**Hand-over note: visit to the university rehabilitation research group**

They need an arm trainer for seated stroke patients. The patient holds a grip in each hand, and the sound arm leads the weak one in mirror-image sideways movement. Both arms also move forward and up together while games run on a screen. The group builds the machines itself for its trials and partner clinics, 20 a year, so it wants ordinary workshop methods and easy repair.

**Movement**
- Sideways: at least 550 mm for each hand, equal and opposite. Up to 100 N passes from one hand to the other.
- Forward: at least 300 mm. Height: at least 600 mm, with a seated shoulder height of 1,050 mm inside it.
- Forward and height can each be held still, so that one movement is trained alone.
- Two resting arms of 5 kg each must feel weightless, and the support must be adjustable.

**Loads**
- 150 N down on one grip; 100 N push, pull or sideways. It must not tip in use.

**Measuring**
- Force of each hand in three directions, and the position of every movement.

**Size and mass**
- No wider than 2.1 m, the training bay.
- Base within 800 mm wide by 950 mm deep, wheels turned any way, so that a wheelchair can come close.
- One person rolls it between rooms: 100 kg at most, including the side table for keyboard and mouse.

**Fits to**
- Their 27 inch screen, VESA 100, about 4 kg.
- 230 V mains, 90 W at most. Electrical safety to IEC 60601-1.

**Surroundings**
- Indoors, wiped down daily, several sessions a day.

**Cost**
- They aim for €7,000 a machine in parts and work, with no money for tooling.

The designer's answer:

## What the hands ask of the machine

Three movements are needed: mirrored sideways, forward, and up. The grips, their guide and their sensors weigh about 13 kg as felt at the end of a lifting arm, and two resting arms add 10 kg. On a 500 mm arm held level that is 13 × 9.81 × 0.5 = 64 N m bare, and 113 N m with the arms.

The mirror stroke has a catch. When the weak hand resists, both hands push the machine the same way, so 100 N from hand to hand is 200 N sideways on the base.

## Choosing the layout

| Choice | Options | Verdict |
|---|---|---|
| Who drives | Motors on each movement | Lose: drives and their safety circuits eat the €7,000, and screen and computer already need most of the 90 W |
| | **The sound arm** | Taken |
| Mirroring | Two racks on one pinion | Lose: each rack must reach from the far grip to the centre, 742 mm. In 15 × 15 steel the pair weighs 2.6 kg |
| | **One toothed belt, a grip on each strand** | Taken: 0.22 kg, and exactly 1 to -1 |
| Lift | Vertical rails with a counterweight | Lose: 23 kg more for a weak arm to set moving |
| | **Parallelogram with a gas spring** | Taken |
| Reach | A drawer on linear rails | Loses: the overhung 23 kg puts 23 × 9.81 × 0.586 = 132 N m on its blocks, and the hands feel the drag |
| | **Two links folding as a V** | Taken: friction acts at bearing radius, and is felt over 650 mm |

## A V that travels level

One 650 mm link hangs from the column at 990 mm. A second rises from its lower end to a knee at the same height. If both lean equally, the knee neither rises nor falls. Two equal stays, 115 mm long, tie the links to a crossbar on a short profile rail at the elbow, and this keeps the angles equal. From 6.5 to 22.5 degrees the knee moves 2 × 650 × (sin 22.5° − sin 6.5°) = 350 mm.

A levelling rod, 85 mm behind each link, keeps elbow and knee upright. The first rod is a strut with an estimated 7 kN at most. A 20 mm aluminium rod on 650 mm buckles at π² × 69,000 × 7,854 / 650² = 12.7 kN.

The elbow's weight tries to close the V. A 580 N tension spring runs from 100 mm above the shoulder to 560 mm down the link. Its moment and the weight's both grow with the sine of the lean, so one spring balances about 580 × 100 × 560 / (650 × 657) = 76 N at every reach.

## Carrying the arms

The 1,100 N gas spring pushes under the lift link. A knob and an M12 screw move its foot from 52 to 94 mm below the knee, in 24 turns. At 94 mm:

| Link | Needed with both arms | Spring | Its friction |
|---|---|---|---|
| 57° up | 61 N m | 62 N m | ±7 |
| Level | 113 N m | 103 N m | ±12 |
| 33° down | 95 N m | 87 N m | ±10 |

Friction covers the difference at rest, but moving hands feel it: raising from level takes (113 − 103 + 12) / 0.5 = 44 N. The table ignores the rise in gas force as the spring closes, so the balance must be tried. At 52 mm with the link level, the spring gives 57 N m with 6 of friction, about the bare beam.

Index plungers hold three reaches and seven heights.

## A beam light enough to hang out there

The carriages run on two 20 mm shafts, 50 mm apart. With 150 N on a grip at 742 mm, and 676 mm free of the hub, the pair sags 150 × 676³ / (3 × 210,000 × 11,937) = 6 mm at 85 MPa. I take hollow shafts with a 3 mm wall. Solid ones would add 4 kg at the worst place.

The belt runs round 26-tooth pulleys. They only turn the belt back, so 100 N in both strands puts 200 N on a pulley, on top of the belt's own tension. Two 6000 bearings in each, rated at about 1.9 kN static apiece, carry that easily. Each grip stands on a three-axis 200 N load cell. A belt encoder, an angle sensor at the head and a magnetic scale at the elbow give the positions.

## Standing on a small base

The base plate is cut out in the middle, and a 14.7 kg steel block sits at the rear. About the front wheels, trailing inward, the block holds 14.7 × 9.81 × 0.613 = 88 N m. That is worth 54 N of pull at the highest grip, and without it the 100 N pull would be missed.

## Materials and processes for twenty a year

With no tooling money, nearly everything is sawn, laser cut, bent, turned, milled or printed.

| Pieces | Material | Process, and what it asks |
|---|---|---|
| Frame | S235 tube and plate | Sawn, laser cut, welded; shoulder reamed in line afterwards |
| Link tubes, elbow post | S355 tube | Sawn; links coped to round bosses, bored after welding |
| Covers, door, control box, brackets | 5052-H32 | Laser cut, bent; constant thickness |
| Knee and head cheeks, trays | 6061-T6 | Laser cut; pin holes reamed |
| Hub, end and carriage blocks, belt clamps | 6061-T6 | Milled |
| Pivot pins | 42CrMo4 | Turned, ground |
| Spacers, rings, axles | 11SMnPb30 | Turned from bar |
| Guide shafts | Hardened shaft steel | Cut from hollow shafting |
| Reach spring | Spring steel | Coiled from 4 mm wire |
| Hub cover, end caps, grip housings | PA12 | Printed in nylon powder; 2.5 mm main walls |

Bearings, bushings, rail, rod ends, gas spring, belt, castors, sensors, computer and supply are bought.

## Leads across four moving joints

An energy chain behind the shafts brings each grip's lead to the hub. The harness then follows the links, with slack in a loop at the head and in a spiral wrap at knee, elbow and shoulder, into a control box in the column. A coupling at the hub lets the flexing lead be changed by itself. A medical 120 W supply feeds computer and screen. Box, door, frame and covers each have an earth stud.

## Putting it together and getting back in

1. Weld, ream and coat the frame; fit castors, base weight and the filled control box.
2. Build the elbow with both links, hang it on the shoulder, then stack the knee on its pin.
3. Build the beam on a bench: shafts, carriages, end blocks, belt, then encoder.
4. Join beam and lift link; add reach spring, grips, harness, covers and screen.

Six screws and an earth lead free the rear door. For a new belt, the hub cover, end caps, encoder bracket and the belt clamps' plates come off first.

## Check against the brief

| Target | Verdict |
|---|---|
| 550 mm sideways, mirrored | Met: 616 mm |
| 100 N hand to hand without tipping | **Missed.** The belt carries it, the base doesn't: 87 × 9.81 × 0.225 m / 1.62 m = 118 N sideways at the highest grip, against 200 N. Before release, wall anchors that hold the column in use must be worked out for this and for every load on a grip; each training room needs a set. Until then, keep both hands' sum under 100 N |
| 300 mm forward | Met: 350 mm |
| 600 mm of height, 1,050 inside | Met: 692 mm, grip centres from 931 to 1,622 mm |
| Movements held singly | Three reaches, seven heights; strength not shown. With least support and 150 N on a grip, the lift's pin takes (113 + 75 − 57) / 0.06 = 2.2 kN, to be checked against the plunger's rating |
| Two 5 kg arms, adjustable | Adjustable, but **missed** as weightless by those 44 N. A gas spring with less friction, matched by its real force curve, must be chosen, then tested |
| 150 N down, 100 N on one grip | To be tested: with both arms resting, a pull tips it at an estimated 102 N, which is hardly any margin until the wall anchors take the load |
| Forces and positions | Met: six force channels, three positions |
| 2.1 m wide | Met: 1.84 m |
| Base 800 × 950 mm | Met: 709 × 830 mm over the swivelled castors |
| 100 kg | To be weighed: the pieces as sized add up to about 92 kg with the table |
| VESA 100 screen | Met: holes 100 mm square; 4 kg at 50 mm bends the bracket at 4 × 9.81 × 50 / 347 = 6 MPa, and it yields near 190 |
| 90 W | To be measured: (45 + 30 + 2.5) / 0.87 = 89 W, if the supply is 87 % efficient |
| IEC 60601-1 | To be tested; medical supply and earthing serve it, but the inlet fuses only the live core and must give way to one that fuses both live and neutral |
| Daily wiping, several sessions a day | Not shown: the painted PA12 must be tried with the clinics' disinfectant, and the lives of belt, gas spring and leads worked out from the group's strokes a day |
| €7,000 | Not costed; no motors and no tooling serve it. Parts and work must be priced before release |

Some weak spots stay open. The small base costs side force, and with the grips low, braked castors may slide on a smooth floor before it tips; the wall anchors must stop both. The lift must be locked before arms are put on or taken off, or the spring throws the beam up with about 100 N. Before release, the lift needs a mechanical catch that stops it at any height once it rises faster than in training. The model still lacks both this catch and the wall anchors. The links add an estimated 13 mm to the beam's sag. The rigid beam goes through doors end first, which takes 0.83 m folded and raised (the group must confirm its doors), and hands can't train at lap height.

design.py (build123d, millimetres) builds the pieces and their assembly, and ends with product, the parts list, where each made piece names the folder of its shop programs. Its other words: bodies: what moves as one, the first standing still; joins: how the copies of a body hold; joints: a tree, each at 0 in the pose drawn; after: joints that move first; stops: copies that meet at the end of a range; loops: pins that close a linkage; couples: gears, screws, belts and cables; springs: their two ends; cables: drawn only; order: each copy with the way it comes from, and how far; show: about six seconds of the product at work; beside: lies by the product; slings: cloth or cord fast to two bodies; in_place: wound, tied or threaded where it sits; carries: the load of its use; yearly: how many are made in a year; spec: the ratings, loads, sizes and flows of such a product; drives: what moves each axis; tools: tool points with their payload. Part 1 of 4:

FILE: design.py
"""Bilateral mirror-motion arm trainer: a folding V for reach, a parallelogram for lift, and two grips mirrored by one belt."""

import math
from functools import cache

from build123d import *


# Covers: sizes are those of their inside faces. The column's front is y = 0.
SHEET = 1.5
BEND_R = 1.5
HALF_WIDTH = 289
FRONT = -360
BACK = 335
SKIRT_Z = 115
DECK_Z = 214
ROOF_Z = 1267
CORNER_R = 50
COVE_R = 70
SEAM_X = 155
SEAM_GAP = 1
SLOT_LEFT = -121
NOTCH_X, NOTCH_Z = -160, 372
COVE_CUT = 55  # degrees round the cove at which the opening ends
REAR_OPENING = 125
DECK_SCREW_X = 135
DECK_SCREWS_Y = (-80, -165, -300)
SKIRT_SCREW_Z = 168
SIDE_SCREWS_Y = (-200, 200)
REAR_SCREWS_Z = (300, 640, 930, 1220)
BUTTON_X, BUTTON_Z, BUTTON_SCREWS = -197, 1013, 18
TRIM_Z, TRIM_L, TRIM_GRIP, LEAD_CLIP_Y = 885, 30, 0.2, 20  # the button's lead turns into the slot over an edge trim, and is clipped to the post

# Welded frame
TUBE = 40
TUBE_R = 4
POST_X = 145
POST_WALL, TIE_WALL, CROSS_WALL = 1.5, 2, 3
RAIL_H, RAIL_WALL = 60, 1.5
PLATE_T = 8
PLATE_Z = DECK_Z - RAIL_H - PLATE_T
CAP_T = 3
ROOF_T = 3
POST_TOP = ROOF_Z - ROOF_T
TIE_LENGTH = BACK - 2 * TUBE
CROSS_LENGTH = 2 * POST_X - TUBE
CROSS_Y, CROSS_Z = 200, 850
SILL_Z = 250
PLATE_RIM, PLATE_REAR, PAD_D, PAD_X = 15, 80, 55, 115  # strips round the base plate's window, and the pads of the front castors
WEIGHT_L, WEIGHT_D, WEIGHT_H, WEIGHT_SCREWS = 240, 60, 130, (-80, 80)  # with both arms resting, it stands a pull of 100 N in every pose, however the castors trail
WEIGHT_Y = BACK - WEIGHT_D / 2
RIVET_HOLE, RIVET_L, RIVET_SHANK = {4: 6, 5: 7}, {4: 10.5, 5: 12}, 4  # blind rivet nuts, by their thread

# Castors
CASTOR_INSET = 22
CASTORS = [(s * x, y) for x, y in ((245, FRONT + CASTOR_INSET), (265, BACK - CASTOR_INSET)) for s in (-1, 1)]
CASTOR_TURNS = (120, 20, 90, 90)
WHEEL_D, CASTOR_TRAIL = 100, 30

# Control box and screen
BOX_W, BOX_Z = 220, 600
BOX_Y = CROSS_Y + TUBE / 2
BOX_SCREW_X, BOX_SCREW_Y = 80, 275
GROMMET_D = 26
GROMMET_X, GROMMET_Z = -25, 1110
COMPUTER_Z, COMPUTER_VESA = 980, 75
SUPPLY_X, SUPPLY_Z, SUPPLY_SCREWS = -40, 730, 120
INLET_X, INLET_Y, INLET_W, INLET_L = 55, 280, 27.5, 47.5  # IEC C14 module
EARTH_X, EARTH_Z, EARTH_D = 70, 660, 4  # stud of the supply's earth
BOND_BOX, BOND_DOOR, BOND_Y, BOND_ROOF, BOND_COVER = (-80, 1215), (-60, 1100), 195, 60, 220  # studs that earth door, frame and covers
CORD_D, CORD_RISE, CLIP_T = 7, 12, 0.8
BOARD_T = 1.6
DAQ_W, DAQ_H, DAQ_X, DAQ_Z, STANDOFF = 100, 80, 48, 1165, 8
DAQ_HOLES = [(x, y) for x in (-45, 45) for y in (-35, 35)]
DAQ_PLUGS = [(x, y) for y in (-30, -19) for x in (25, 0, -25)]  # two handles, encoder, angle sensor, read head, button
DAQ_USB, DAQ_POWER = (48, 17), (-40, 22)
SCREEN_W, SCREEN_H, SCREEN_D, SCREEN_Z = 612, 362, 48, 1469
VESA = 100
BRACKET_W, BRACKET_T, BRACKET_FOOT = 130, 4, 140
BRACKET_SCREWS = [(x, y) for x in (-45, 45) for y in (35, 125)]

# Linkage. Points are (y, z); angles run from +y toward +z.
SHOULDER = (90, 990)
REACH_LINK, LIFT_LINK = 650, 500
FOLDED, POSED, OPENED = 6.5, 13.5, 22.5  # each reach link from plumb
RAISED, LOWERED = 57, -33  # the lift link from level
LINK, LINK_WALL, LINK_R = 40, 2, 4
BOSS_D, BOSS_L, BOSS_BORE = 50, 46, 37
PIN_D, BEARING_D, BEARING_W = 20, 42, 16  # double-row bearing 3004
BEARING_SEAT = BEARING_D - 0.012
RING_D, RING = 26, 2
BEARING_SINK, RING_PILOT, RING_LAND = 2, 41.4, 0.5  # each boss's mouth centres a pivot ring
FORK_PLAY = 0.2  # of a welded fork, until its nut is drawn tight
PIN_HEAD, PIN_FLATS, PIN_THREAD, PIN_RELIEF = 4, 22, 11, 2
PIN_THREAD_D, RELIEF_D, PIN_PITCH, PIN_POINT, CENTRE_D = 17, 15.4, 1, 1.2, 5  # the thread passes freely through the bearings
CHEEK, FORK = 6, 25  # plate, and half the gap between two
OUTSIDE = FORK + CHEEK
LINK_X = OUTSIDE + RING + BOSS_L / 2
ROD_OFFSET = (85, 0)  # levelling rods behind the reach links
LIFT_OFFSET = (15, 82)  # levelling rod above the lift link
REACH_ROD_D, LIFT_ROD_D, ROD_SETBACK, ROD_TAP = 20, 18, 36, 24  # the rod behind the first link is a strut, with 3.4 kN under both arms and 7 kN at most
BALL_W, ROD_BOLT = 16, 12  # rod end SA12
SPACER_D, ROD_SPACER, RISE_SPACER = 18, 6, 14
DROP_ROD_X = -OUTSIDE - ROD_SPACER - BALL_W / 2
RISE_ROD_X = OUTSIDE + RISE_SPACER + BALL_W / 2
LIFT_ROD_X = FORK - ROD_SPACER - BALL_W / 2
STAY, STAY_ARM, STAY_W, BUSH_D, STAY_PLAY = 115, 260, 24, 14, 8.2  # equal stays, on studs so far from the elbow, open both reach links alike
STUD_D, STUD_SHORT, STUD_LONG = 16, 44, 52
SPRING_EAR, SPRING_ARM, SPRING_X, SPRING_NECK, SPRING_THREAD = 100, 560, -105, 6, 16
SPRING_D, SPRING_WIRE, SPRING_COILS, SPRING_PULL = 24, 4, 108, 580  # its pull carries the elbow at every reach
STOP_D, STOP_CORE = 24, 16  # polyurethane on a steel spacer
OPEN_STOP, FOLD_STOP, KNEE_STOP, HEAD_STOP = 100, 70, 85, 80  # from their pivots
STOP_RIM, PIN_RIM = 13, 18  # the shoulder cheeks end so far ahead of the open stop and the pin, a finger clear of the folded knee
STUB_L = 16.5  # the knee's stop is two stubs, and the gas spring's rod passes between them
REACH_LOCK, REACH_LOCK_ANGLES = 105, (15, 22, 30)  # holes of the lock sectors: from the pivot, and from the link's axis
LIFT_LOCK, LIFT_LOCK_ANGLES, LIFT_LOCK_TURN = 60, range(28, 119, 15), 150  # seven heights
LOCK_PIN, LOCK_TRAVEL, LOCK_PILOT, LOCK_NOSE, LOCK_FLANGE, LOCK_SCREWS = 8, 8, 12, 10, 4, (-18, 18)  # flanged index plunger
LOCK_BORE, LOCK_GAP, SECTOR_RIM = 8.5, 6, 11

# Arm support. A screw moves the gas spring's foot down from the knee pin: at the least it carries the bare beam, at the most two arms of 5 kg as well.
SUPPORT_TURN, SUPPORT_LEAST, SUPPORT_MOST = 264, 52, 94
LUG_ALONG, LUG_DROP, LUG_T = 370, 40, 4  # the gas spring's other eye, from the knee and under the link
GAS_FITTING, GAS_BODY, GAS_D, GAS_ROD_D, GAS_STROKE = 40, 215, 28, 10, 150
SUPPORT_D, SUPPORT_PITCH, SUPPORT_OFFSET = 12, 1.75, 27  # the screw, behind the eye
NUT_ABOVE, NUT_BELOW, NUT_BACK, NUT_PLAY, CLEVIS_BACK, TENON_W, TENON_H = 14, 22, 39, 0.2, 18, 12, 5.5  # the slider, about the eye
THRUST_D, THRUST_T, THRUST_AT, JOURNAL_D = 20, 4, 121, 10  # the screw's collar bears on its block, so far below the knee pin
SCREW_BLOCK_W, SCREW_BLOCK_T, SCREW_BLOCK_HOLES = 44, 18, (-14, 14)
KNOB_D, KNOB_H, KNOB_HUB, KNOB_BORE_DEPTH, KNOB_PIN, KNOB_PIN_AT = 50, 32, 18, 18, 3, 7  # star knob DIN 6336

# Elbow and position sensors
POST_W, POST_D, POST_R, POST_FRONT, POST_DOWN, POST_UP = 2 * FORK, 30, 4, 40, 62, 455
ELBOW_EAR, ELBOW_GUSSET = 22, 80
GUIDE_START, GUIDE_LENGTH, GUIDE_HOLES = 234, 220, (20, 80, 140, 200)
GUIDE_W, GUIDE_H, GUIDE_SEAT, NUT_BAR_T = 20, 17.5, 9, 8  # profile rail HGR20
BLOCK_H, BLOCK_W, BLOCK_RISE = 30, 44, 37  # block HGH20HA
BLOCK_HOLES = [(u, v) for u in (-25, 25) for v in (-16, 16)]
BAR, BAR_LEFT = 20, -78
TAPE_X, TAPE_AT, TAPE_L, TAPE_W, TAPE = -17, 308, 120, 10, 1.5  # the reach's scale, beside the rail
READER_L, READER_W, READER_H, READER_GAP, READER_HOLES = 46, 12, 24, TAPE + 0.5, (33, 43)
SENSOR_D, SENSOR_H, SENSOR_SCREWS, MAGNET_H, MAGNET_STUD, MAGNET_GAP = 28, 12, (-9, 9), 5, 5, 1  # the lift's angle sensor, on the head pin's axis
SENSOR_X = OUTSIDE + PIN_HEAD + MAGNET_H + MAGNET_GAP + SENSOR_H
ARM_T, ARM_NOSE_R, ARM_STEP, ARM_SCREWS, ARM_END = 3, 13, 103, (122, 142), 150  # its arm, from the head pin
LEAD_D, WRAP_D = 4, 22

# Beam, about the middle between its two shafts
BEAM_OFFSET = (-86, 62)
SHAFT_D, SHAFT_WALL, SHAFT_Y = 20, 3, 25
HUB_X, HUB_FRONT, HUB_BACK, HUB_H, HUB_TONGUE = 66, -52, 45, 36, 82
TONGUE_SCREWS, TONGUE_DOWELS, TONGUE_ROOT = [(62, -8), (74, 8)], [(59, 9), (76, -9)], 6.5
DOWEL_D, DOWEL_L = 6, 60
DOWEL_SEAT = DOWEL_D - 0.02
HUB_SET_X, HUB_SLOT_L, HUB_SLOT_W = 50, 74, 22
HUB_COVER_SCREWS = [(-47.5, -10), (-47.5, 10)]
WALL, HUB_COVER_TOP, HUB_COVER_BOTTOM, HUB_COVER_R = 2.5, 21.5, -69, 20
HAT_T, HAT_W, HAT_LEG, HAT_FOOT, HAT_SCREW, HAT_Z = 2, 28, 31, 52, 44, -52.5  # the legs stand 4 clear of the belt's teeth
ENCODER_SCREWS = [(15 * math.cos(math.radians(a)), 15 * math.sin(math.radians(a))) for a in (0, 120, 240)]
END_X, END_H, END_W, END_BODY, END_NOSE, NOSE_W, END_SOCKET = 822, 24, 84, 36, 84, 32, 30
END_SET_X, TENSION_Z = 18, -6
END_CAP_SCREWS = [(x, y) for y in (-38.5, 38.5) for x in (6, 30)]
AXLE_D, AXLE_ADJUST = 12, 4
TEETH, PITCH, PULLEY_X = 26, 5, 880  # HTD 5M, belt 3650 long
PULLEY_R = TEETH * PITCH / math.pi / 2 - 0.57
PULLEY_Z, PULLEY_H = -40, 19
BELT_W, BELT_T, BELT_Z = 15, 1.7, -38
ENCODER_PULLEY_Z, ENCODER_PULLEY_H, BELT_WINDOW = -46, 25, -49  # under load the belt runs up to 5 lower at the hub
INNER_BUFFER, BUFFER_BORE = 20, 19.5
OUTER_BUFFER, BUFFER_POST, BUFFER_Z, POST_STUD = 20, 30, -4, 6  # the carriage stops 35 short of the end cap
CHAIN_Y, CHAIN_W, CHAIN_H, CHAIN_R, CHAIN_PITCH, CHAIN_LOOP, CHAIN_SAG, CHAIN_PIVOT = 65.5, 17, 14, 25, 20, 550, 14, 22
ANCHOR_X, ANCHOR_W, ANCHOR_Z, ANCHOR_SCREWS_Z, CHAIN_SCREWS, CHAIN_FLOOR = 55, 22, -46, (-9, 9), (-5, 5), 2

# Carriages and handles
GRIP_X = 240
BUSHING_D, BUSHING_L = 32, 80  # LM20LUU
CARRIAGE_L, CARRIAGE_W, CARRIAGE_H = 57.8, 90, 36
TRAY_L, TRAY_W, TRAY_T, TRAY_R = 90, 96, 4, 12
TRAY_TOP = CARRIAGE_H / 2 + TRAY_T
TRAY_HOLES = [(x, y) for x in (-37, 37) for y in (-33, 33)]
KEEPER_Z = 7.5  # its screw clears the outer buffer
CELL_BOLTS, CELL_D, CELL_H = (-16, 16), 50, 28
FASCIA_L, FASCIA_SCREWS, FASCIA_Z = 64, (-22.5, -7.5, 7.5, 22.5), -13.5
CLAMP_L, CLAMP_BACK, CLAMP_BOTTOM, CLAMP_HEEL, CLAMP_SEAT, CLAMP_T = 60, 9, -49, 3, -36, 3
CLAMP_SCREWS, CLAMP_SCREW_Z = (-22, 0, 22), -42
DISH_SCREWS = [(x, y) for x in (-36, 36) for y in (-18, 18)]
DOME_SCREWS = [(57, 0), (-57, 0), (0, -57)]
DISH_RIM, AMPLIFIER_Z = 33, 39
AMPLIFIER_HOLES, CELL_PLUG, CHAIN_PLUG = [(-32, 32), (32, 32)], (11, 31.5), (-13, 31.5)
COLLAR_D, COLLAR_H, CORE_D, SLEEVE_D, SLEEVE_L, GRIP_CAP_D, GRIP_CAP_H = 32, 37, 22, 37, 128, 38, 16
CORE_BORE, CORE_SEAT, CORE_PIN, CORE_PIN_X, CAP_THREAD, CAP_PITCH, CAP_SPIGOT = 14.5, 53, 4, 11, 16, 1.5, 19
GRIP_NEAR = HUB_X + INNER_BUFFER + BUSHING_L / 2
GRIP_FAR = END_X - BUFFER_POST - OUTER_BUFFER - SHEET - CARRIAGE_L / 2

TABLE_X, TABLE_Y, TABLE_Z = 505, 265, 1020

LEAD_IN = 0.5
CLEAR = {3: 3.4, 4: 4.5, 5: 5.5, 6: 6.6, 8: 9, 12: 12.5}
LOW = (Align.CENTER, Align.CENTER, Align.MIN)
HIGH = (Align.CENTER, Align.CENTER, Align.MAX)
LEFT, RIGHT, FORWARD, REARWARD, DOWN, UP = (-1, 0, 0), (1, 0, 0), (0, -1, 0), (0, 1, 0), (0, 0, -1), (0, 0, 1)


def along(start, angle, length, across=0):
    """The point so far along a direction, and so far to its left."""
    c, s = math.cos(math.radians(angle)), math.sin(math.radians(angle))
    return (start[0] + length * c - across * s, start[1] + length * s + across * c)


def plus(a, b):
    return (a[0] + b[0], a[1] + b[1])


def bearing_to(a, b):
    return math.degrees(math.atan2(b[1] - a[1], b[0] - a[0]))


ZERO = (0, 0)
DROP, RISE, LIFT = 270 - POSED, 90 + POSED, 180 - RAISED
ELBOW = along(SHOULDER, DROP, REACH_LINK)
KNEE = along(ELBOW, RISE, REACH_LINK)
HEAD = along(KNEE, LIFT, LIFT_LINK)
BEAM = plus(HEAD, BEAM_OFFSET)
DROP_STUD, RISE_STUD = along(ELBOW, DROP, -STAY_ARM), along(ELBOW, RISE, STAY_ARM)
SLIDER = (ELBOW[0], RISE_STUD[1] + math.sqrt(STAY**2 - (ELBOW[0] - RISE_STUD[0]) ** 2))
LUG = along(KNEE, LIFT, LUG_ALONG, LUG_DROP)
GAS_EYE = along(KNEE, SUPPORT_TURN, SUPPORT_MOST)
SPRING_TOP, SPRING_FOOT = plus(SHOULDER, (0, SPRING_EAR)), along(SHOULDER, DROP, SPRING_ARM)
SPRING_HOOK = (SPRING_NECK + SPRING_WIRE) / 2
SPRING_LENGTH = math.dist(SPRING_TOP, SPRING_FOOT) + 2 * SPRING_HOOK
STOP_GAP = (LINK + STOP_D) / 2
OPEN_STOP_AT, FOLD_STOP_AT = along(ZERO, 270 - OPENED, OPEN_STOP, -STOP_GAP), along(ZERO, 270 - FOLDED, FOLD_STOP, STOP_GAP)
KNEE_STOP_AT = along(ZERO, 180 - LOWERED, KNEE_STOP, STOP_GAP)
HEAD_STOP_AT = along(ZERO, LIFT, -HEAD_STOP, STOP_GAP)
REACH_LOCK_AT, LIFT_LOCK_AT = along(ZERO, 270 - FOLDED + REACH_LOCK_ANGLES[0], REACH_LOCK), along(ZERO, LIFT - LIFT_LOCK_ANGLES[0], LIFT_LOCK)
REACH_LOCK_HOLES, LIFT_LOCK_HOLES = [along(REACH_LOCK_AT, 0, u) for u in LOCK_SCREWS], [along(LIFT_LOCK_AT, LIFT_LOCK_TURN, u) for u in LOCK_SCREWS]
KNEE_BLOCK_HOLES = [along(ZERO, SUPPORT_TURN, THRUST_AT + SCREW_BLOCK_T / 2, SUPPORT_OFFSET + v) for v in SCREW_BLOCK_HOLES]
HEAD_SCREWS, HEAD_DOWELS = [plus(BEAM_OFFSET, p) for p in TONGUE_SCREWS], [plus(BEAM_OFFSET, p) for p in TONGUE_DOWELS]
SHORT_GRIP = 2 * OUTSIDE
KNEE_GRIP = SHORT_GRIP + 2 * FORK
ELBOW_GRIP = KNEE_GRIP + 2 * FORK


def side(x, point, turn=0):
    """A place in the linkage's plane: its Z is the product's x."""
    return Location(Plane((x, *point), x_dir=REARWARD, z_dir=RIGHT)) * Rot(0, 0, turn)


def aim(point, way):
    """A place whose Z points that way: a screw's head, or a nut's free face."""
    return Location(Plane(point, z_dir=way))


def rounded(corners):
    """A face from (x, y) or (x, y, radius) corners."""
    face = Face(Wire.make_polygon([c[:2] for c in corners]))
    for x, y, radius in (c for c in corners if len(c) == 3 and c[2]):
        face = face.fillet_2d(radius, [face.vertices().sort_by_distance((x, y, 0))[0]])
    return face if face.normal_at().Z > 0 else -face


def strip(path, thickness):
    """The section of a bent sheet from its middle line: (x, y) ends and (x, y, inside radius) bends."""
    ways = [(Vector(b[:2]) - Vector(a[:2])).normalized() for a, b in zip(path, path[1:])]
    edges = {1: [], -1: []}
    for k, point in enumerate(path):
        before, after = ways[max(k - 1, 0)], ways[min(k, len(ways) - 1)]
        mitre = Vector(-before.Y - after.Y, before.X + after.X) / (1 + before.dot(after))
        for hand, edge in edges.items():
            spot = Vector(point[:2]) + mitre * hand * thickness / 2
            outer = before.cross(after).Z * hand < 0
            edge.append((spot.X, spot.Y, point[2] + thickness * outer if len(point) == 3 else 0))
    return rounded(edges[1] + edges[-1][::-1])


def turned(corners):
    """A solid of revolution about Z from (radius, z) corners."""
    with BuildPart() as piece:
        revolve(Plane.XZ * rounded(corners), Axis.Z)
    return piece.part


def drills(points, way, diameter, depth):
    """Holes that enter at these points and run that way."""
    return [aim(p, way) * Solid.make_cylinder(diameter / 2, depth) for p in points]


def rims(piece, diameter):
    return piece.edges().filter_by(GeomType.CIRCLE).filter_by(lambda edge: abs(2 * edge.radius - diameter) < 0.001)


def flat_plate(outline, thickness, bores):
    """A cut plate on z = 0; bores are (diameter, points)."""
    with BuildPart() as piece:
        with BuildSketch():
            add(outline)
            for diameter, points in bores:
                with Locations(*points):
                    Circle(diameter / 2, mode=Mode.SUBTRACT)
        extrude(amount=thickness)
    return piece.part


def cheek(outline, bores, mouth):
    """A plate with its pivot hole at the origin; the pin enters by the face at z = mouth."""
    with BuildPart() as piece:
        add(flat_plate(outline, CHEEK, [(PIN_D, [ZERO]), *bores]))
        chamfer([edge for edge in rims(piece, PIN_D) if (edge.arc_center - Vector(0, 0, mouth)).length < 0.001], LEAD_IN)
    return piece.part


def box_tube(width, height, wall, radius, start, end):
    """Square or oblong tube along X."""
    with BuildPart() as piece:
        with BuildSketch(Plane.YZ.offset(start)):
            RectangleRounded(width, height, radius)
            RectangleRounded(width - 2 * wall, height - 2 * wall, radius - wall, mode=Mode.SUBTRACT)
        extrude(amount=end - start)
    return piece.part


def sleeve(outside, bore, length, edge=0.0):
    with BuildPart() as piece:
        Cylinder(outside / 2, length, align=LOW)
        Hole(bore / 2)
        if edge:
            chamfer(piece.edges().filter_by(GeomType.CIRCLE), edge)
    return piece.part


# ---------------------------------------------------------------- frame


def make_base_plate():
    with BuildPart() as piece:
        with BuildSketch():
            add(rounded([(-HALF_WIDTH, FRONT, CORNER_R + 2), (HALF_WIDTH, FRONT, CORNER_R + 2), (HALF_WIDTH, BACK, 6), (-HALF_WIDTH, BACK, 6)]))
            window = [(PAD_X, FRONT + PLATE_RIM, 15), (PAD_X, FRONT + PAD_D, 8), (HALF_WIDTH - PLATE_RIM, FRONT + PAD_D, 20), (HALF_WIDTH - PLATE_RIM, BACK - PLATE_REAR, 20)]
            add(rounded(window + [(-x, y, r) for x, y, r in window[::-1]]), mode=Mode.SUBTRACT)  # the window leaves the mass at the rear
            with Locations(*[(x, WEIGHT_Y) for x in WEIGHT_SCREWS]):
                Circle(CLEAR[8] / 2, mode=Mode.SUBTRACT)
            with Locations(*CASTORS):
                Circle(CLEAR[12] / 2, mode=Mode.SUBTRACT)
        extrude(amount=PLATE_T)
        for s in (-1, 1):
            add(drills([(s * HALF_WIDTH, y, PLATE_T / 2) for y in SIDE_SCREWS_Y], (-s, 0, 0), 4, 11), mode=Mode.SUBTRACT)
    return piece.part


def make_base_weight():
    with BuildPart() as piece:
        Box(WEIGHT_L, WEIGHT_D, WEIGHT_H)
        add(drills([(x, 0, -WEIGHT_H / 2) for x in WEIGHT_SCREWS], UP, 8, 16), mode=Mode.SUBTRACT)
    return piece.part


RAIL_HOLES = [(y, POST_X - DECK_SCREW_X, RAIL_H / 2) for y in DECK_SCREWS_Y]


def make_base_rail():
    with BuildPart() as piece:
        add(box_tube(TUBE, RAIL_H, RAIL_WALL, TUBE_R, FRONT + CAP_T, BACK))
        add(drills(RAIL_HOLES, DOWN, RIVET_HOLE[4], RAIL_WALL + 1), mode=Mode.SUBTRACT)
    return piece.part


CAP_HOLE = (DECK_SCREW_X - POST_X, SKIRT_SCREW_Z - DECK_Z + RAIL_H / 2)


def make_rail_cap():
    return flat_plate(RectangleRounded(TUBE - RAIL_WALL, RAIL_H - RAIL_WALL, 3), CAP_T, [(RIVET_HOLE[4], [CAP_HOLE])])


POST_HOLES = [(z, 0, TUBE / 2) for z in REAR_SCREWS_Z]


def make_post():
    with BuildPart() as piece:
        add(box_tube(TUBE, TUBE, POST_WALL, TUBE_R, DECK_Z, POST_TOP))
        add(drills(POST_HOLES, DOWN, RIVET_HOLE[4], POST_WALL + 1), mode=Mode.SUBTRACT)
    return piece.part


TIE_VENT = (30, 0, -TUBE / 2)


def make_side_tie():
    with BuildPart() as piece:
        add(box_tube(TUBE, TUBE, TIE_WALL, TUBE_R, 0, TIE_LENGTH))
        add(drills([TIE_VENT], UP, 4, TIE_WALL + 1), mode=Mode.SUBTRACT)
    return piece.part


CROSS_BOX_HOLES = [(s * BOX_SCREW_X, TUBE / 2, 0) for s in (-1, 1)]


def make_cross_tube():
    with BuildPart() as piece:
        add(box_tube(TUBE, TUBE, CROSS_WALL, TUBE_R, -CROSS_LENGTH / 2, CROSS_LENGTH / 2))
        add(drills(CROSS_BOX_HOLES, FORWARD, RIVET_HOLE[5], CROSS_WALL + 1), mode=Mode.SUBTRACT)
    return piece.part


ROOF_BOX_HOLES = [(s * BOX_SCREW_X, BOX_SCREW_Y) for s in (-1, 1)]


def make_roof_plate():
    half = POST_X + TUBE / 2
    outline = rounded([(-half, 2, 4), (half, 2, 4), (half, BACK, 4), (-half, BACK, 4)])
    return flat_plate(outline, ROOF_T, [(RIVET_HOLE[5], BRACKET_SCREWS), (CLEAR[5], ROOF_BOX_HOLES), (EARTH_D, [(BOND_ROOF, BOND_Y)]), (GROMMET_D, [(0, BOX_SCREW_Y)])])


def shoulder_cheek(crown, *bores):
    """Forked round the cross tube; carries the shoulder pin, the levelling rod and both reach stops."""
    y, z = CROSS_Y - TUBE / 2 - SHOULDER[0], CROSS_Z + TUBE / 2 - SHOULDER[1]
    low = z - TUBE - 0.2
    nose = [(*plus(OPEN_STOP_AT, (-STOP_RIM, v)), 12) for v in (-8, 8)]
    foot = [(103, 20, 18), (y + TUBE - 6, -60, 30), (y + TUBE - 6, z), (y, z), (y, low), (y + TUBE - 6, low), (y + TUBE - 6, low - 18, 8), (60, low - 18, 20), *nose]
    return cheek(rounded(crown + foot), [(CLEAR[12], [ROD_OFFSET]), (CLEAR[8], [FOLD_STOP_AT]), *bores], 0)


def make_spring_cheek():
    return shoulder_cheek([(-22, 0, 30), (-14, SPRING_EAR + 14, 12), (14, SPRING_EAR + 14, 12), (40, 20, 15)], (CLEAR[8], [(0, SPRING_EAR)]), (8, [OPEN_STOP_AT]))


def make_lock_cheek():
    return shoulder_cheek([(-PIN_RIM, -30, 20), (-PIN_RIM, 20, PIN_RIM)], (CLEAR[8], [OPEN_STOP_AT]), (LOCK_PILOT, [REACH_LOCK_AT]), (5, REACH_LOCK_HOLES))


# ---------------------------------------------------------------- covers

HALF = SHEET / 2
COVE_Y, COVE_Z = -SHEET - COVE_R, DECK_Z + SHEET + COVE_R
FACE_PATH = [(BACK + SHEET, ROOF_Z + HALF), (-HALF, ROOF_Z + HALF, BEND_R), (-HALF, DECK_Z + HALF, COVE_R), (FRONT - SHEET, DECK_Z + HALF)]


def cover_face(hand):
    """Roof flange, column front, cove and deck in one sheet, from the seam to the side."""
    edge, seam = hand * (HALF_WIDTH + SHEET), SEAM_X + hand * SEAM_GAP / 2
    with BuildPart() as piece:
        extrude(Plane.YZ.offset(min(edge, seam)) * strip(FACE_PATH, SHEET), abs(edge - seam), dir=RIGHT)
        extrude(rounded([(seam, BACK + SHEET), (seam, FRONT - SHEET), (edge, FRONT - SHEET, CORNER_R + SHEET), (edge, BACK + SHEET)]), 2 * ROOF_Z, dir=UP, mode=Mode.INTERSECT)
        add(drills([(hand * BOND_COVER, BOND_Y, ROOF_Z)], UP, EARTH_D, SHEET), mode=Mode.SUBTRACT)
    return piece.part


def make_left_face():
    centre = (COVE_Y, COVE_Z)
    low = along(centre, -COVE_CUT, 2 * COVE_R)
    with BuildPart() as piece:
        add(cover_face(-1))
        extrude(Plane.YZ.offset(NOTCH_X) * rounded([centre, low, (low[0], NOTCH_Z), (COVE_Y, NOTCH_Z)]), HALF_WIDTH - NOTCH_X, dir=RIGHT, mode=Mode.SUBTRACT)
        with Locations((SLOT_LEFT, COVE_Y, NOTCH_Z - 1)):
            Box(2 * HALF_WIDTH, 2 * BACK, ROOF_Z, align=Align.MIN, mode=Mode.SUBTRACT)
        add(drills([(DECK_SCREW_X, y, DECK_Z) for y in DECK_SCREWS_Y], UP, CLEAR[4], SHEET), mode=Mode.SUBTRACT)
        add(drills([(BUTTON_X + s * BUTTON_SCREWS, 0, BUTTON_Z) for s in (-1, 1)], FORWARD, CLEAR[3], SHEET), mode=Mode.SUBTRACT)
    return piece.part


def make_right_face():
    return cover_face(1)


def side_path(hand):
    x = hand * (HALF_WIDTH + HALF)
    return [(hand * REAR_OPENING, BACK + HALF), (x, BACK + HALF, BEND_R), (x, FRONT - HALF, CORNER_R), (SEAM_X + hand * SEAM_GAP / 2, FRONT - HALF)]


def cover_side(hand):
    """Rear flange, side, round corner and front skirt in one sheet, cut to lie under the face."""
    under = [(BACK + 9, SKIRT_Z), (BACK + 9, ROOF_Z), (0, ROOF_Z, BEND_R), (0, DECK_Z, COVE_R + SHEET), (FRONT - 9, DECK_Z), (FRONT - 9, SKIRT_Z)]
    with BuildPart() as piece:
        extrude(strip(side_path(hand), SHEET), 2 * ROOF_Z, dir=UP)
        extrude(Plane.YZ * rounded(under), 2 * HALF_WIDTH, both=True, mode=Mode.INTERSECT)
        add(drills([(hand * POST_X, BACK, z) for z in REAR_SCREWS_Z], REARWARD, CLEAR[4], SHEET), mode=Mode.SUBTRACT)
        add(drills([(hand * HALF_WIDTH, y, PLATE_Z + PLATE_T / 2) for y in SIDE_SCREWS_Y], (hand, 0, 0), CLEAR[4], SHEET), mode=Mode.SUBTRACT)
        if hand < 0:
            add(drills([(DECK_SCREW_X, FRONT, SKIRT_SCREW_Z)], FORWARD, CLEAR[4], SHEET), mode=Mode.SUBTRACT)
    return piece.part


def make_left_side():
    return cover_side(-1)


def make_right_side():
    return cover_side(1)


def make_rear_door():
    half = POST_X + TUBE / 2
    with BuildSketch() as outline:
        add(rounded([(-half, BOX_Z, 6), (half, BOX_Z, 6), (half, POST_TOP, 6), (-half, POST_TOP, 6)]))
        with Locations((0, BOX_Z + 80), (0, POST_TOP - 80)):
            with GridLocations(90, 12, 2, 6):
                SlotOverall(76, 5, mode=Mode.SUBTRACT)
    return flat_plate(outline.sketch, SHEET, [(CLEAR[4], [(s * POST_X, z) for s in (-1, 1) for z in REAR_SCREWS_Z[1:]]), (EARTH_D, [BOND_DOOR])])


def square(centre, pitch):
    return [(centre[0] + a * pitch / 2, centre[1] + b * pitch / 2) for a in (-1, 1) for b in (-1, 1)]


COMPUTER_HOLES = square((0, COMPUTER_Z), COMPUTER_VESA)
SUPPLY_HOLES = [(SUPPLY_X, SUPPLY_Z + s * SUPPLY_SCREWS / 2) for s in (-1, 1)]
STANDOFF_HOLES = [(DAQ_X + x, DAQ_Z + z) for x, z in DAQ_HOLES]
CLINCH_HOLES = (4.2, EARTH_D)  # self-clinching standoffs and earth studs
BOX_FRONT_HOLES = [
    (CLEAR[4], COMPUTER_HOLES),
    (CLEAR[3], SUPPLY_HOLES),
    (CLINCH_HOLES[0], STANDOFF_HOLES),
    (EARTH_D, [(EARTH_X, EARTH_Z), BOND_BOX]),
    (CLEAR[5], [(s * BOX_SCREW_X, CROSS_Z) for s in (-1, 1)]),
    (GROMMET_D, [(GROMMET_X, GROMMET_Z)]),
]
BOX_ROOF_HOLES = [(RIVET_HOLE[5], ROOF_BOX_HOLES), (GROMMET_D + 10, [(0, BOX_SCREW_Y)])]
BOX_FOLD = BEND_R + SHEET
BOX_WALLS = [(HALF - BOX_W / 2, BACK), (HALF - BOX_W / 2, BOX_Y + HALF, BEND_R), (BOX_W / 2 - HALF, BOX_Y + HALF, BEND_R), (BOX_W / 2 - HALF, BACK)]
BOX_ENDS = [(BACK, POST_TOP - HALF), (BOX_Y + HALF, POST_TOP - HALF, BEND_R), (BOX_Y + HALF, BOX_Z + HALF, BEND_R), (BACK, BOX_Z + HALF)]


def make_control_box():
    with BuildPart() as piece:
        extrude(Plane.XY.offset(BOX_Z + BOX_FOLD) * strip(BOX_WALLS, SHEET), POST_TOP - BOX_Z - 2 * BOX_FOLD, dir=UP)
        extrude(Plane.YZ * strip(BOX_ENDS, SHEET), BOX_W / 2 - BOX_FOLD, both=True)
        for diameter, points in BOX_FRONT_HOLES:
            add(drills([(u, BOX_Y, v) for u, v in points], REARWARD, diameter, SHEET), mode=Mode.SUBTRACT)
        for diameter, points in BOX_ROOF_HOLES:
            add(drills([(u, v, POST_TOP) for u, v in points], DOWN, diameter, SHEET), mode=Mode.SUBTRACT)
        with Locations((INLET_X, INLET_Y, BOX_Z)):
            Box(INLET_W, INLET_L, SHEET, align=LOW, mode=Mode.SUBTRACT)
    return piece.part


VESA_HOLES = square((0, SCREEN_Z), VESA)
BRACKET_PATH = [(BRACKET_T / 2, SCREEN_Z + VESA / 2 + 15), (BRACKET_T / 2, ROOF_Z + BRACKET_T / 2, BRACKET_T), (BRACKET_FOOT, ROOF_Z + BRACKET_T / 2)]


def make_screen_bracket():  # VESA 100
    with BuildPart() as piece:
        extrude(Plane.YZ * strip(BRACKET_PATH, BRACKET_T), BRACKET_W / 2, both=True)
        add(drills([(x, 0, z) for x, z in VESA_HOLES], REARWARD, CLEAR[4], BRACKET_T), mode=Mode.SUBTRACT)
        add(drills([(x, y, ROOF_Z) for x, y in BRACKET_SCREWS], UP, CLEAR[5], BRACKET_T), mode=Mode.SUBTRACT)
    return piece.part


# ---------------------------------------------------------------- linkage

COPE = 17.5  # the saw cuts this far from each pivot
DROP_TUBE_HOLES = [(STUD_D, REACH_LINK - STAY_ARM), (STUD_D, SPRING_ARM)]
RISE_TUBE_HOLES = [(STUD_D, STAY_ARM), (5, REACH_LINK - 60)]
LIFT_TUBE_HOLES = [(LIFT_LINK - s, 0, LINK / 2) for s in ARM_SCREWS]


def link_tube(length, bores):
    """Coped at both ends to its bosses."""
    with BuildPart() as piece:
        add(box_tube(LINK, LINK, LINK_WALL, LINK_R, COPE, length - COPE))
        with Locations((0, 0, 0), (length, 0, 0)):
            Hole(BOSS_D / 2)
        for diameter, x in bores:
            with Locations((x, 0, 0)):
                Hole(diameter / 2)
    return piece.part


def make_drop_tube():
    return link_tube(REACH_LINK, DROP_TUBE_HOLES)


def make_rise_tube():
    return link_tube(REACH_LINK, RISE_TUBE_HOLES)


def make_lift_tube():
    with BuildPart() as piece:
        add(link_tube(LIFT_LINK, []))
        add(drills(LIFT_TUBE_HOLES, DOWN, RIVET_HOLE[4], LINK_WALL + 1), mode=Mode.SUBTRACT)
    return piece.part


SEAT_DEPTH = BEARING_W + BEARING_SINK


def make_link_boss():
    with BuildPart() as piece:
        Cylinder(BOSS_D / 2, BOSS_L)
        Hole(BOSS_BORE / 2)
        with Locations(*[(0, 0, s * (BOSS_L - SEAT_DEPTH) / 2) for s in (-1, 1)]):
            Cylinder(BEARING_SEAT / 2, SEAT_DEPTH, mode=Mode.SUBTRACT)  # seats of two 3004 bearings
        chamfer([e for e in piece.edges().filter_by(GeomType.CIRCLE) if abs(e.arc_center.Z) > BOSS_L / 2 - 1], 0.5)
    return piece.part


STUD_FIT, STUD_TAP = STUD_D - 0.2, 19


def link_stud(length):
    """Welded through a link's tube; its tapped end is z = 0."""
    with BuildPart() as piece:
        Cylinder(STUD_FIT / 2, length, align=HIGH)
        chamfer(piece.edges().filter_by(GeomType.CIRCLE), 0.5)
        Hole(4, STUD_TAP)
    return piece.part


def make_short_stud():
    return link_stud(STUD_SHORT)


def make_long_stud():
    return link_stud(STUD_LONG)


def lock_sector(inner, radius, angles):
    """Welded on edge to a link that lies along X from its pivot; the plunger's pin enters one of its holes."""
    outer, end = radius + SECTOR_RIM, angles[-1] + round(math.degrees(SECTOR_RIM / radius))
    with BuildSketch() as outline:
        Circle(outer)
        Circle(inner, mode=Mode.SUBTRACT)
        add(rounded([along(ZERO, end, inner - 1), (math.sqrt(inner**2 - LINK**2 / 4) - 5, LINK / 2), (2 * outer, LINK / 2), (2 * outer, 2 * outer), along(ZERO, end, 2 * outer)]), mode=Mode.INTERSECT)
        fillet(outline.vertices().sort_by_distance((*along(ZERO, end, outer), 0))[0], 8)
    return flat_plate(outline.sketch, CHEEK, [(LOCK_BORE, [along(ZERO, a, radius) for a in angles])])


def make_reach_sector():
    return lock_sector(REACH_LOCK - SECTOR_RIM, REACH_LOCK, REACH_LOCK_ANGLES)


def make_lift_sector():
    return lock_sector(BOSS_D / 2, LIFT_LOCK, LIFT_LOCK_ANGLES)


def make_gas_lug():
    foot = LUG_DROP - LINK / 2
    return flat_plate(rounded([(-28, foot), (-12, -15, 12), (12, -15, 12), (28, foot)]), LUG_T, [(CLEAR[12], [ZERO])])


NUT_HALF, NUT_LENGTH, CLEVIS_W, EYE_PIN_SEAT = FORK - NUT_PLAY, NUT_ABOVE + NUT_BELOW, BALL_W + FORK_PLAY, ROD_BOLT + 0.02
TENON_AT = ((NUT_BELOW - NUT_ABOVE) / 2, SUPPORT_OFFSET)


def make_support_slider():
    """The gas spring's eye is the origin, and X runs down the screw. Two greased tenons run in the knee cheeks' slots."""
    with BuildPart() as piece:
        extrude(rounded([(-NUT_ABOVE, -NUT_ABOVE, 12), (NUT_BELOW, -NUT_ABOVE, 12), (NUT_BELOW, NUT_BACK, 2), (-NUT_ABOVE, NUT_BACK, 2)]), NUT_HALF, both=True)
        with BuildSketch():
            with Locations(TENON_AT):
                SlotOverall(NUT_LENGTH, TENON_W)
        extrude(amount=NUT_HALF + TENON_H, both=True)
        with Locations((0, CLEVIS_BACK, 0)):
            Box(2 * NUT_LENGTH, 2 * NUT_LENGTH, CLEVIS_W, align=(Align.CENTER, Align.MAX, Align.CENTER), mode=Mode.SUBTRACT)
        Hole(EYE_PIN_SEAT / 2)
        add(drills([(NUT_BELOW, SUPPORT_OFFSET, 0)], LEFT, SUPPORT_D, NUT_LENGTH), mode=Mode.SUBTRACT)
    return piece.part


SUPPORT_L, JOURNAL_FIT, KNOB_SEAT = THRUST_AT - SUPPORT_LEAST + 4, JOURNAL_D - 0.05, SCREW_BLOCK_T + 0.2
JOURNAL_L, SUPPORT_RELIEF_D, SUPPORT_RELIEF = KNOB_SEAT + KNOB_BORE_DEPTH - 1, 9.4, 4
SUPPORT_THREAD, SUPPORT_TURNS = SUPPORT_L - THRUST_T - SUPPORT_RELIEF, (SUPPORT_MOST - SUPPORT_LEAST) / SUPPORT_PITCH


def make_support_screw():
    """Its collar bears on z = 0; the thread lies above, the journal and the knob's seat below."""
    r, neck, relief = SUPPORT_D / 2, JOURNAL_FIT / 2, THRUST_T + SUPPORT_RELIEF
    with BuildPart() as piece:
        add(turned([(0, -JOURNAL_L), (neck - LEAD_IN, -JOURNAL_L), (neck, LEAD_IN - JOURNAL_L), (neck, 0), (THRUST_D / 2, 0), (THRUST_D / 2, THRUST_T), (SUPPORT_RELIEF_D / 2, THRUST_T),
                    (SUPPORT_RELIEF_D / 2, relief), (r, relief), (r, SUPPORT_L - PIN_POINT), (r - PIN_POINT, SUPPORT_L), (CENTRE_D / 2, SUPPORT_L), (0, SUPPORT_L - CENTRE_D / 2)]))
        add(drills([(JOURNAL_D, 0, -KNOB_SEAT - KNOB_PIN_AT)], LEFT, KNOB_PIN, 2 * JOURNAL_D), mode=Mode.SUBTRACT)
    return piece.part


def make_screw_block():
    with BuildPart() as piece:
        Box(2 * FORK, SCREW_BLOCK_W, SCREW_BLOCK_T, align=HIGH)
        Hole(JOURNAL_D / 2)
        chamfer(rims(piece, JOURNAL_D).sort_by(Axis.Z)[-1], LEAD_IN)
        for s in (-1, 1):
            add(drills([(s * FORK, v, -SCREW_BLOCK_T / 2) for v in SCREW_BLOCK_HOLES], (-s, 0, 0), 6, 13), mode=Mode.SUBTRACT)
    return piece.part


def make_stop_stub():
    return sleeve(STOP_CORE, 8, STUB_L)


ARM_PATH = [(-SENSOR_D / 2, SENSOR_X + ARM_T / 2), (ARM_STEP, SENSOR_X + ARM_T / 2, ARM_T), (ARM_STEP, (LINK + ARM_T) / 2, ARM_T), (ARM_END, (LINK + ARM_T) / 2)]
ARM_SENSOR_HOLES, ARM_FOOT_HOLES = [(u, 0, SENSOR_X) for u in SENSOR_SCREWS], [(u, 0, LINK / 2) for u in ARM_SCREWS]


def make_sensor_arm():
    """X runs from the head pin along the lift link, and Z is the product's x."""
    with BuildPart() as piece:
        extrude(Plane.XZ * strip(ARM_PATH, ARM_T), SENSOR_D / 2, both=True)
        fillet(piece.edges().filter_by(Axis.Z).group_by(Axis.X)[0], ARM_NOSE_R)
        add(drills(ARM_SENSOR_HOLES, UP, CLEAR[3], ARM_T) + drills(ARM_FOOT_HOLES, UP, CLEAR[4], ARM_T), mode=Mode.SUBTRACT)
    return piece.part


PIN_SEAT, PIN_SHORT, PIN_LEAD = PIN_D - 0.02, 1.5, 1  # the shank ends in a lead-in, so far short of the nut that a thin stack is clamped too
MAGNET_TAP = MAGNET_STUD + 2


def pivot_pin(grip):
    """The head bears on z = 0; M17 x 1 beyond the grip."""
    r, step, end = PIN_THREAD_D / 2, PIN_SHORT - grip, -grip - PIN_THREAD
    with BuildPart() as piece:
        add(turned([(0, PIN_HEAD), (RING_D / 2 - 0.5, PIN_HEAD), (RING_D / 2, PIN_HEAD - 0.5), (RING_D / 2, 0), (PIN_SEAT / 2, 0), (PIN_SEAT / 2, step + PIN_LEAD), (PIN_SEAT / 2 - PIN_LEAD, step),
                    (RELIEF_D / 2, step), (RELIEF_D / 2, step - PIN_RELIEF), (r, step - PIN_RELIEF), (r, end + PIN_POINT), (r - PIN_POINT, end), (CENTRE_D / 2, end), (0, end + CENTRE_D / 2)]))
        with Locations(*[(0, s * (PIN_FLATS / 2 + 5), 1) for s in (-1, 1)]):
            Box(RING_D, 10, PIN_HEAD, align=LOW, mode=Mode.SUBTRACT)
    return piece.part


def make_fork_pin():
    with BuildPart() as piece:
        add(pivot_pin(SHORT_GRIP))
        add(drills([(0, 0, PIN_HEAD)], DOWN, 4, MAGNET_TAP), mode=Mode.SUBTRACT)  # for the angle sensor's magnet
    return piece.part


def make_knee_pin():
    return pivot_pin(KNEE_GRIP)


def make_elbow_pin():
    return pivot_pin(ELBOW_GRIP)


# Spacers: outside, bore, length
ELBOW_SPACER = (RING_D, PIN_D + 0.2, 2 * FORK - FORK_PLAY)
SHORT_SPACER = (SPACER_D, CLEAR[12], ROD_SPACER)
WIDE_SPACER = (SPACER_D, CLEAR[12], RISE_SPACER)
MIDDLE_SPACER = (SPACER_D, CLEAR[12], 2 * FORK - ROD_SPACER - BALL_W)
LONG_SPACER = (SPACER_D, CLEAR[12], 2 * FORK - FORK_PLAY)
STOP_SPACER = (STOP_CORE, 8.5, 2 * FORK)

# Spacers that a flange centres in their bore: outside, bore, length, and the flange's diameter, start and end
PIVOT_RING = (RING_D, PIN_D + 0.2, RING + BEARING_SINK, RING_PILOT, RING_LAND, RING + BEARING_SINK)
BEARING_SPACER = (RING_D, PIN_D + 0.2, BOSS_L - 2 * SEAT_DEPTH, BOSS_BORE - 0.4, 3, 7)
PULLEY_SPACER = (14, 10.2, PULLEY_H - 16, 22.6, 0.5, 2.5)


def flanged_spacer(outside, bore, length, flange, start, end):
    with BuildPart() as piece:
        Cylinder(outside / 2, length, align=LOW)
        with Locations((0, 0, start)):
            Cylinder(flange / 2, end - start, align=LOW)
        Hole(bore / 2)
    return piece.part


def make_pivot_ring():
    return flanged_spacer(*PIVOT_RING)


def make_bearing_spacer():
    return flanged_spacer(*BEARING_SPACER)


def make_elbow_spacer():
    return sleeve(*ELBOW_SPACER)


def make_short_spacer():
    return sleeve(*SHORT_SPACER)


def make_wide_spacer():
    return sleeve(*WIDE_SPACER)


def make_stop_spacer():
    return sleeve(*STOP_SPACER)


def make_middle_spacer():
    return sleeve(*MIDDLE_SPACER)


def make_long_spacer():
    return sleeve(*LONG_SPACER)


def make_pulley_spacer():
    return flanged_spacer(*PULLEY_SPACER)


def levelling_rod(diameter, length):
    with BuildPart() as piece:
        with BuildSketch(Plane.YZ.offset(ROD_SETBACK)):
            Circle(diameter / 2)
        extrude(amount=length - 2 * ROD_SETBACK)
        add(drills([(ROD_SETBACK, 0, 0)], RIGHT, ROD_BOLT, ROD_TAP) + drills([(length - ROD_SETBACK, 0, 0)], LEFT, ROD_BOLT, ROD_TAP), mode=Mode.SUBTRACT)
    return piece.part


def make_reach_rod():
    return levelling_rod(REACH_ROD_D, REACH_LINK)


def make_lift_rod():
    return levelling_rod(LIFT_ROD_D, LIFT_LINK)


ELBOW_POST_WALL = 3
ELBOW_POST_HOLES = [(GUIDE_START + s, POST_D / 2, 0) for s in GUIDE_HOLES]


def make_elbow_post():
    with BuildPart() as piece:
        add(box_tube(POST_D, POST_W, ELBOW_POST_WALL, POST_R, -POST_DOWN, POST_UP))
        add(drills(ELBOW_POST_HOLES, FORWARD, CLEAR[5], ELBOW_POST_WALL + 1), mode=Mode.SUBTRACT)
    return piece.part


def make_nut_bar():  # inside the post, behind the profile rail
    return flat_plate(Pos(GUIDE_LENGTH / 2, 0) * RectangleRounded(GUIDE_LENGTH - 20, GUIDE_W, 3), NUT_BAR_T, [(5, [(x, 0) for x in GUIDE_HOLES])])


def make_elbow_cheek():
    """Its gusset spreads the couple of link and rod along the post."""
    with BuildSketch() as outline:
        add(rounded([ZERO, ROD_OFFSET, (POST_FRONT + POST_D / 2, ELBOW_GUSSET - ELBOW_EAR)]))
        offset(amount=ELBOW_EAR)
    return cheek(outline.sketch, [(CLEAR[12], [ROD_OFFSET])], CHEEK)


def make_stay():
    return flat_plate(Pos(STAY / 2, 0) * SlotCenterToCenter(STAY, STAY_W), CHEEK, [(BUSH_D, [ZERO, (STAY, 0)])])


BAR_RIGHT, BAR_TOP = BLOCK_W / 2, BLOCK_RISE + 33
BAR_OUTLINE = [(BAR_LEFT, -BAR / 2), (BAR_RIGHT, -BAR / 2), (BAR_RIGHT, BAR_TOP, 2), (-BAR_RIGHT, BAR_TOP, 2), (-BAR_RIGHT, BAR / 2, 6.5), (BAR_LEFT, BAR / 2)]
BAR_HOLES = [(v, BLOCK_RISE + u) for u, v in BLOCK_HOLES]
BAR_READER_HOLES = [(TAPE_X, -BAR / 2, u + READER_GAP - POST_FRONT) for u in READER_HOLES]


def make_crossbar():
    """X is the product's x, Y is up, and the face at -Z lies on the slider block."""
    with BuildPart() as piece:
        extrude(rounded(BAR_OUTLINE), BAR / 2, both=True)
        add(drills([(x, y, BAR / 2) for x, y in BAR_HOLES], DOWN, CLEAR[5], BAR), mode=Mode.SUBTRACT)
        add(drills(BAR_READER_HOLES, REARWARD, 3, 7.5), mode=Mode.SUBTRACT)
        add(drills([(BAR_LEFT, 0, 0)], RIGHT, 8, STUD_TAP) + drills([(BAR_RIGHT, 0, 0)], LEFT, 8, STUD_TAP), mode=Mode.SUBTRACT)
    return piece.part

def make_knee_cheek():
    """Its leg hangs under the pivot and guides the support slider."""
    rim, travel = 16, SUPPORT_MOST - SUPPORT_LEAST
    leg = SUPPORT_OFFSET + SCREW_BLOCK_W / 2 - rim
    waist, heel = along(ZERO, SUPPORT_TURN, SUPPORT_LEAST - rim, leg), along(ZERO, SUPPORT_TURN, THRUST_AT + SCREW_BLOCK_T / 2, leg)
    with BuildSketch() as outline:
        add(rounded([ROD_OFFSET, LIFT_OFFSET, LIFT_LOCK_HOLES[1], KNEE_STOP_AT, KNEE_BLOCK_HOLES[0], heel, waist]))
        offset(amount=rim)
        fillet(outline.vertices().sort_by_distance((*waist, 0))[0], 20)
        with Locations(along(ZERO, SUPPORT_TURN, SUPPORT_LEAST + travel / 2 + TENON_AT[0], SUPPORT_OFFSET)):
            SlotOverall(NUT_LENGTH + travel, TENON_W + 0.3, rotation=SUPPORT_TURN, mode=Mode.SUBTRACT)
    bores = [(CLEAR[12], [ROD_OFFSET, LIFT_OFFSET]), (CLEAR[8], [KNEE_STOP_AT]), (CLEAR[6], KNEE_BLOCK_HOLES), (LOCK_PILOT, [LIFT_LOCK_AT]), (5, LIFT_LOCK_HOLES)]
    return cheek(outline.sketch, bores, CHEEK)


def make_head_cheek():
    front = BEAM_OFFSET[0] + HUB_BACK + TONGUE_ROOT
    outline = rounded([(front, 30, 20), (-20, -12, 20), (4, -98, 12), (40, -98, 14), (33, 100, 18), (-5, 100, 18), (front, 80, 8)])
    return cheek(outline, [(CLEAR[12], [LIFT_OFFSET]), (CLEAR[8], [HEAD_STOP_AT, *HEAD_SCREWS]), (DOWEL_D, HEAD_DOWELS)], CHEEK)


def make_reach_spring():
    with BuildPart() as piece:
        add(sleeve(SPRING_D, SPRING_D - 2 * SPRING_WIRE, SPRING_LENGTH))
        add(drills([(0, -SPRING_D, z) for z in (SPRING_HOOK + 2, SPRING_LENGTH - SPRING_HOOK - 2)], REARWARD, 13, 2 * SPRING_D), mode=Mode.SUBTRACT)
    return piece.part


# ---------------------------------------------------------------- beam

SHAFT_FIT = SHAFT_D + 0.03
HUB_OUTLINE = [(-HUB_X, HUB_FRONT), (HUB_X, HUB_FRONT), (HUB_X, HUB_BACK), (FORK, HUB_BACK, TONGUE_ROOT), (FORK, HUB_TONGUE, 2), (-FORK, HUB_TONGUE, 2), (-FORK, HUB_BACK, TONGUE_ROOT), (-HUB_X, HUB_BACK)]
HUB_SET_HOLES = [(a * HUB_SET_X, b * SHAFT_Y, -HUB_H / 2) for a in (-1, 1) for b in (-1, 1)]
HUB_HAT_HOLES = [(s * HAT_SCREW, 0, -HUB_H / 2) for s in (-1, 1)]
HUB_ANCHOR_HOLES = [(s * ANCHOR_X, HUB_BACK, z) for s in (-1, 1) for z in ANCHOR_SCREWS_Z]


def make_hub_block():
    with BuildPart() as piece:
        with BuildSketch():
            add(rounded(HUB_OUTLINE))
            SlotOverall(HUB_SLOT_L, HUB_SLOT_W, mode=Mode.SUBTRACT)  # lightens it between the shafts
        extrude(amount=HUB_H / 2, both=True)
        add(drills([(-HUB_X, s * SHAFT_Y, 0) for s in (-1, 1)], RIGHT, SHAFT_FIT, 2 * HUB_X), mode=Mode.SUBTRACT)
        chamfer(rims(piece, SHAFT_FIT), LEAD_IN)
        add(drills([(-FORK, y, z) for y, z in TONGUE_DOWELS], RIGHT, DOWEL_SEAT, 2 * FORK), mode=Mode.SUBTRACT)
        add(drills(HUB_SET_HOLES, UP, 6, HUB_H / 2), mode=Mode.SUBTRACT)
        add(drills(HUB_HAT_HOLES, UP, 4, 10), mode=Mode.SUBTRACT)
        add(drills(HUB_ANCHOR_HOLES, FORWARD, 4, 7.5), mode=Mode.SUBTRACT)
        for s in (-1, 1):
            add(drills([(s * FORK, y, z) for y, z in TONGUE_SCREWS], (-s, 0, 0), 8, 17), mode=Mode.SUBTRACT)
            add(drills([(s * HUB_X, y, z) for y, z in HUB_COVER_SCREWS], (-s, 0, 0), 3, 8), mode=Mode.SUBTRACT)
    return piece.part


SHAFT_HALF, SHAFT_TAPER = END_X + END_SOCKET, 0.4


def make_guide_shaft():  # hollow
    with BuildPart() as piece:
        with BuildSketch(Plane.YZ):
            Circle(SHAFT_D / 2)
            Circle(SHAFT_D / 2 - SHAFT_WALL, mode=Mode.SUBTRACT)
        extrude(amount=SHAFT_HALF, both=True)
        chamfer(rims(piece, SHAFT_D), SHAFT_TAPER)
    return piece.part


AXLE_X = PULLEY_X - END_X
END_OUTLINE = [(0, -END_W / 2), (END_BODY, -END_W / 2, 4), (END_BODY, -NOSE_W / 2, 8), (END_NOSE, -NOSE_W / 2), (END_NOSE, NOSE_W / 2), (END_BODY, NOSE_W / 2, 8), (END_BODY, END_W / 2, 4), (0, END_W / 2)]
AXLE_SLOT = AXLE_D + 0.2


def make_end_block():
    with BuildPart() as piece:
        with BuildSketch():
            add(rounded(END_OUTLINE))
            with Locations((AXLE_X, 0)):
                SlotCenterToCenter(2 * AXLE_ADJUST, AXLE_SLOT, mode=Mode.SUBTRACT)
        extrude(amount=END_H / 2, both=True)
        add(drills([(0, s * SHAFT_Y, 0) for s in (-1, 1)], RIGHT, SHAFT_FIT, END_SOCKET), mode=Mode.SUBTRACT)
        chamfer(rims(piece, SHAFT_FIT).group_by(Axis.X)[0], LEAD_IN)
        for s in (-1, 1):
            add(drills([(END_SET_X, s * END_W / 2, 0)], (0, -s, 0), 6, END_W / 2 - SHAFT_Y), mode=Mode.SUBTRACT)
        add(drills([(END_NOSE, 0, TENSION_Z)], LEFT, CLEAR[4], END_NOSE - AXLE_X), mode=Mode.SUBTRACT)
        add(drills([(0, 0, BUFFER_Z)], RIGHT, 4, POST_STUD + 2), mode=Mode.SUBTRACT)
        add(drills([(x, y, END_H / 2) for x, y in END_CAP_SCREWS], DOWN, CLEAR[3], END_H), mode=Mode.SUBTRACT)
    return piece.part


AXLE_TOP, AXLE_TAP, AXLE_SEAT, AXLE_NECK, AXLE_END = END_H / 2 - 0.3, 8.5, 9.99, 14, PULLEY_Z - 2.5
FLANGE_D, FLANGE_Z, CLIP_D, CLIP_GROOVE = 22, -END_H / 2 - 4, 8, 1.05
AXLE_PROFILE = [(0, AXLE_TOP), (AXLE_D / 2 - 0.5, AXLE_TOP), (AXLE_D / 2, AXLE_TOP - 0.5), (AXLE_D / 2, -END_H / 2), (FLANGE_D / 2, -END_H / 2), (FLANGE_D / 2, FLANGE_Z),
                (AXLE_NECK / 2, FLANGE_Z), (AXLE_NECK / 2, PULLEY_Z + PULLEY_H), (AXLE_SEAT / 2, PULLEY_Z + PULLEY_H), (AXLE_SEAT / 2, PULLEY_Z), (CLIP_D / 2, PULLEY_Z), (CLIP_D / 2, PULLEY_Z - CLIP_GROOVE),
                (AXLE_SEAT / 2, PULLEY_Z - CLIP_GROOVE), (AXLE_SEAT / 2, AXLE_END + LEAD_IN), (AXLE_SEAT / 2 - LEAD_IN, AXLE_END), (0, AXLE_END)]


def make_pulley_axle():
    with BuildPart() as piece:
        add(turned(AXLE_PROFILE))
        add(drills([(0, 0, AXLE_TOP)], DOWN, 6, AXLE_TAP) + drills([(AXLE_D, 0, TENSION_Z)], LEFT, 4, 2 * AXLE_D), mode=Mode.SUBTRACT)
    return piece.part


HAT_TOP, HAT_LOW, ENCODER_PILOT = -HUB_H / 2 - HAT_T / 2, HAT_Z + HAT_T / 2, 20.3
HAT_PATH = [(-HAT_FOOT, HAT_TOP), (-HAT_LEG, HAT_TOP, HAT_T), (-HAT_LEG, HAT_LOW, HAT_T), (HAT_LEG, HAT_LOW, HAT_T), (HAT_LEG, HAT_TOP, HAT_T), (HAT_FOOT, HAT_TOP)]
GUARD_W, GUARD_Y = HAT_W, PULLEY_R + BELT_T + 0.7 + HAT_T / 2  # two tabs behind the belt's back keep its teeth in the pulley
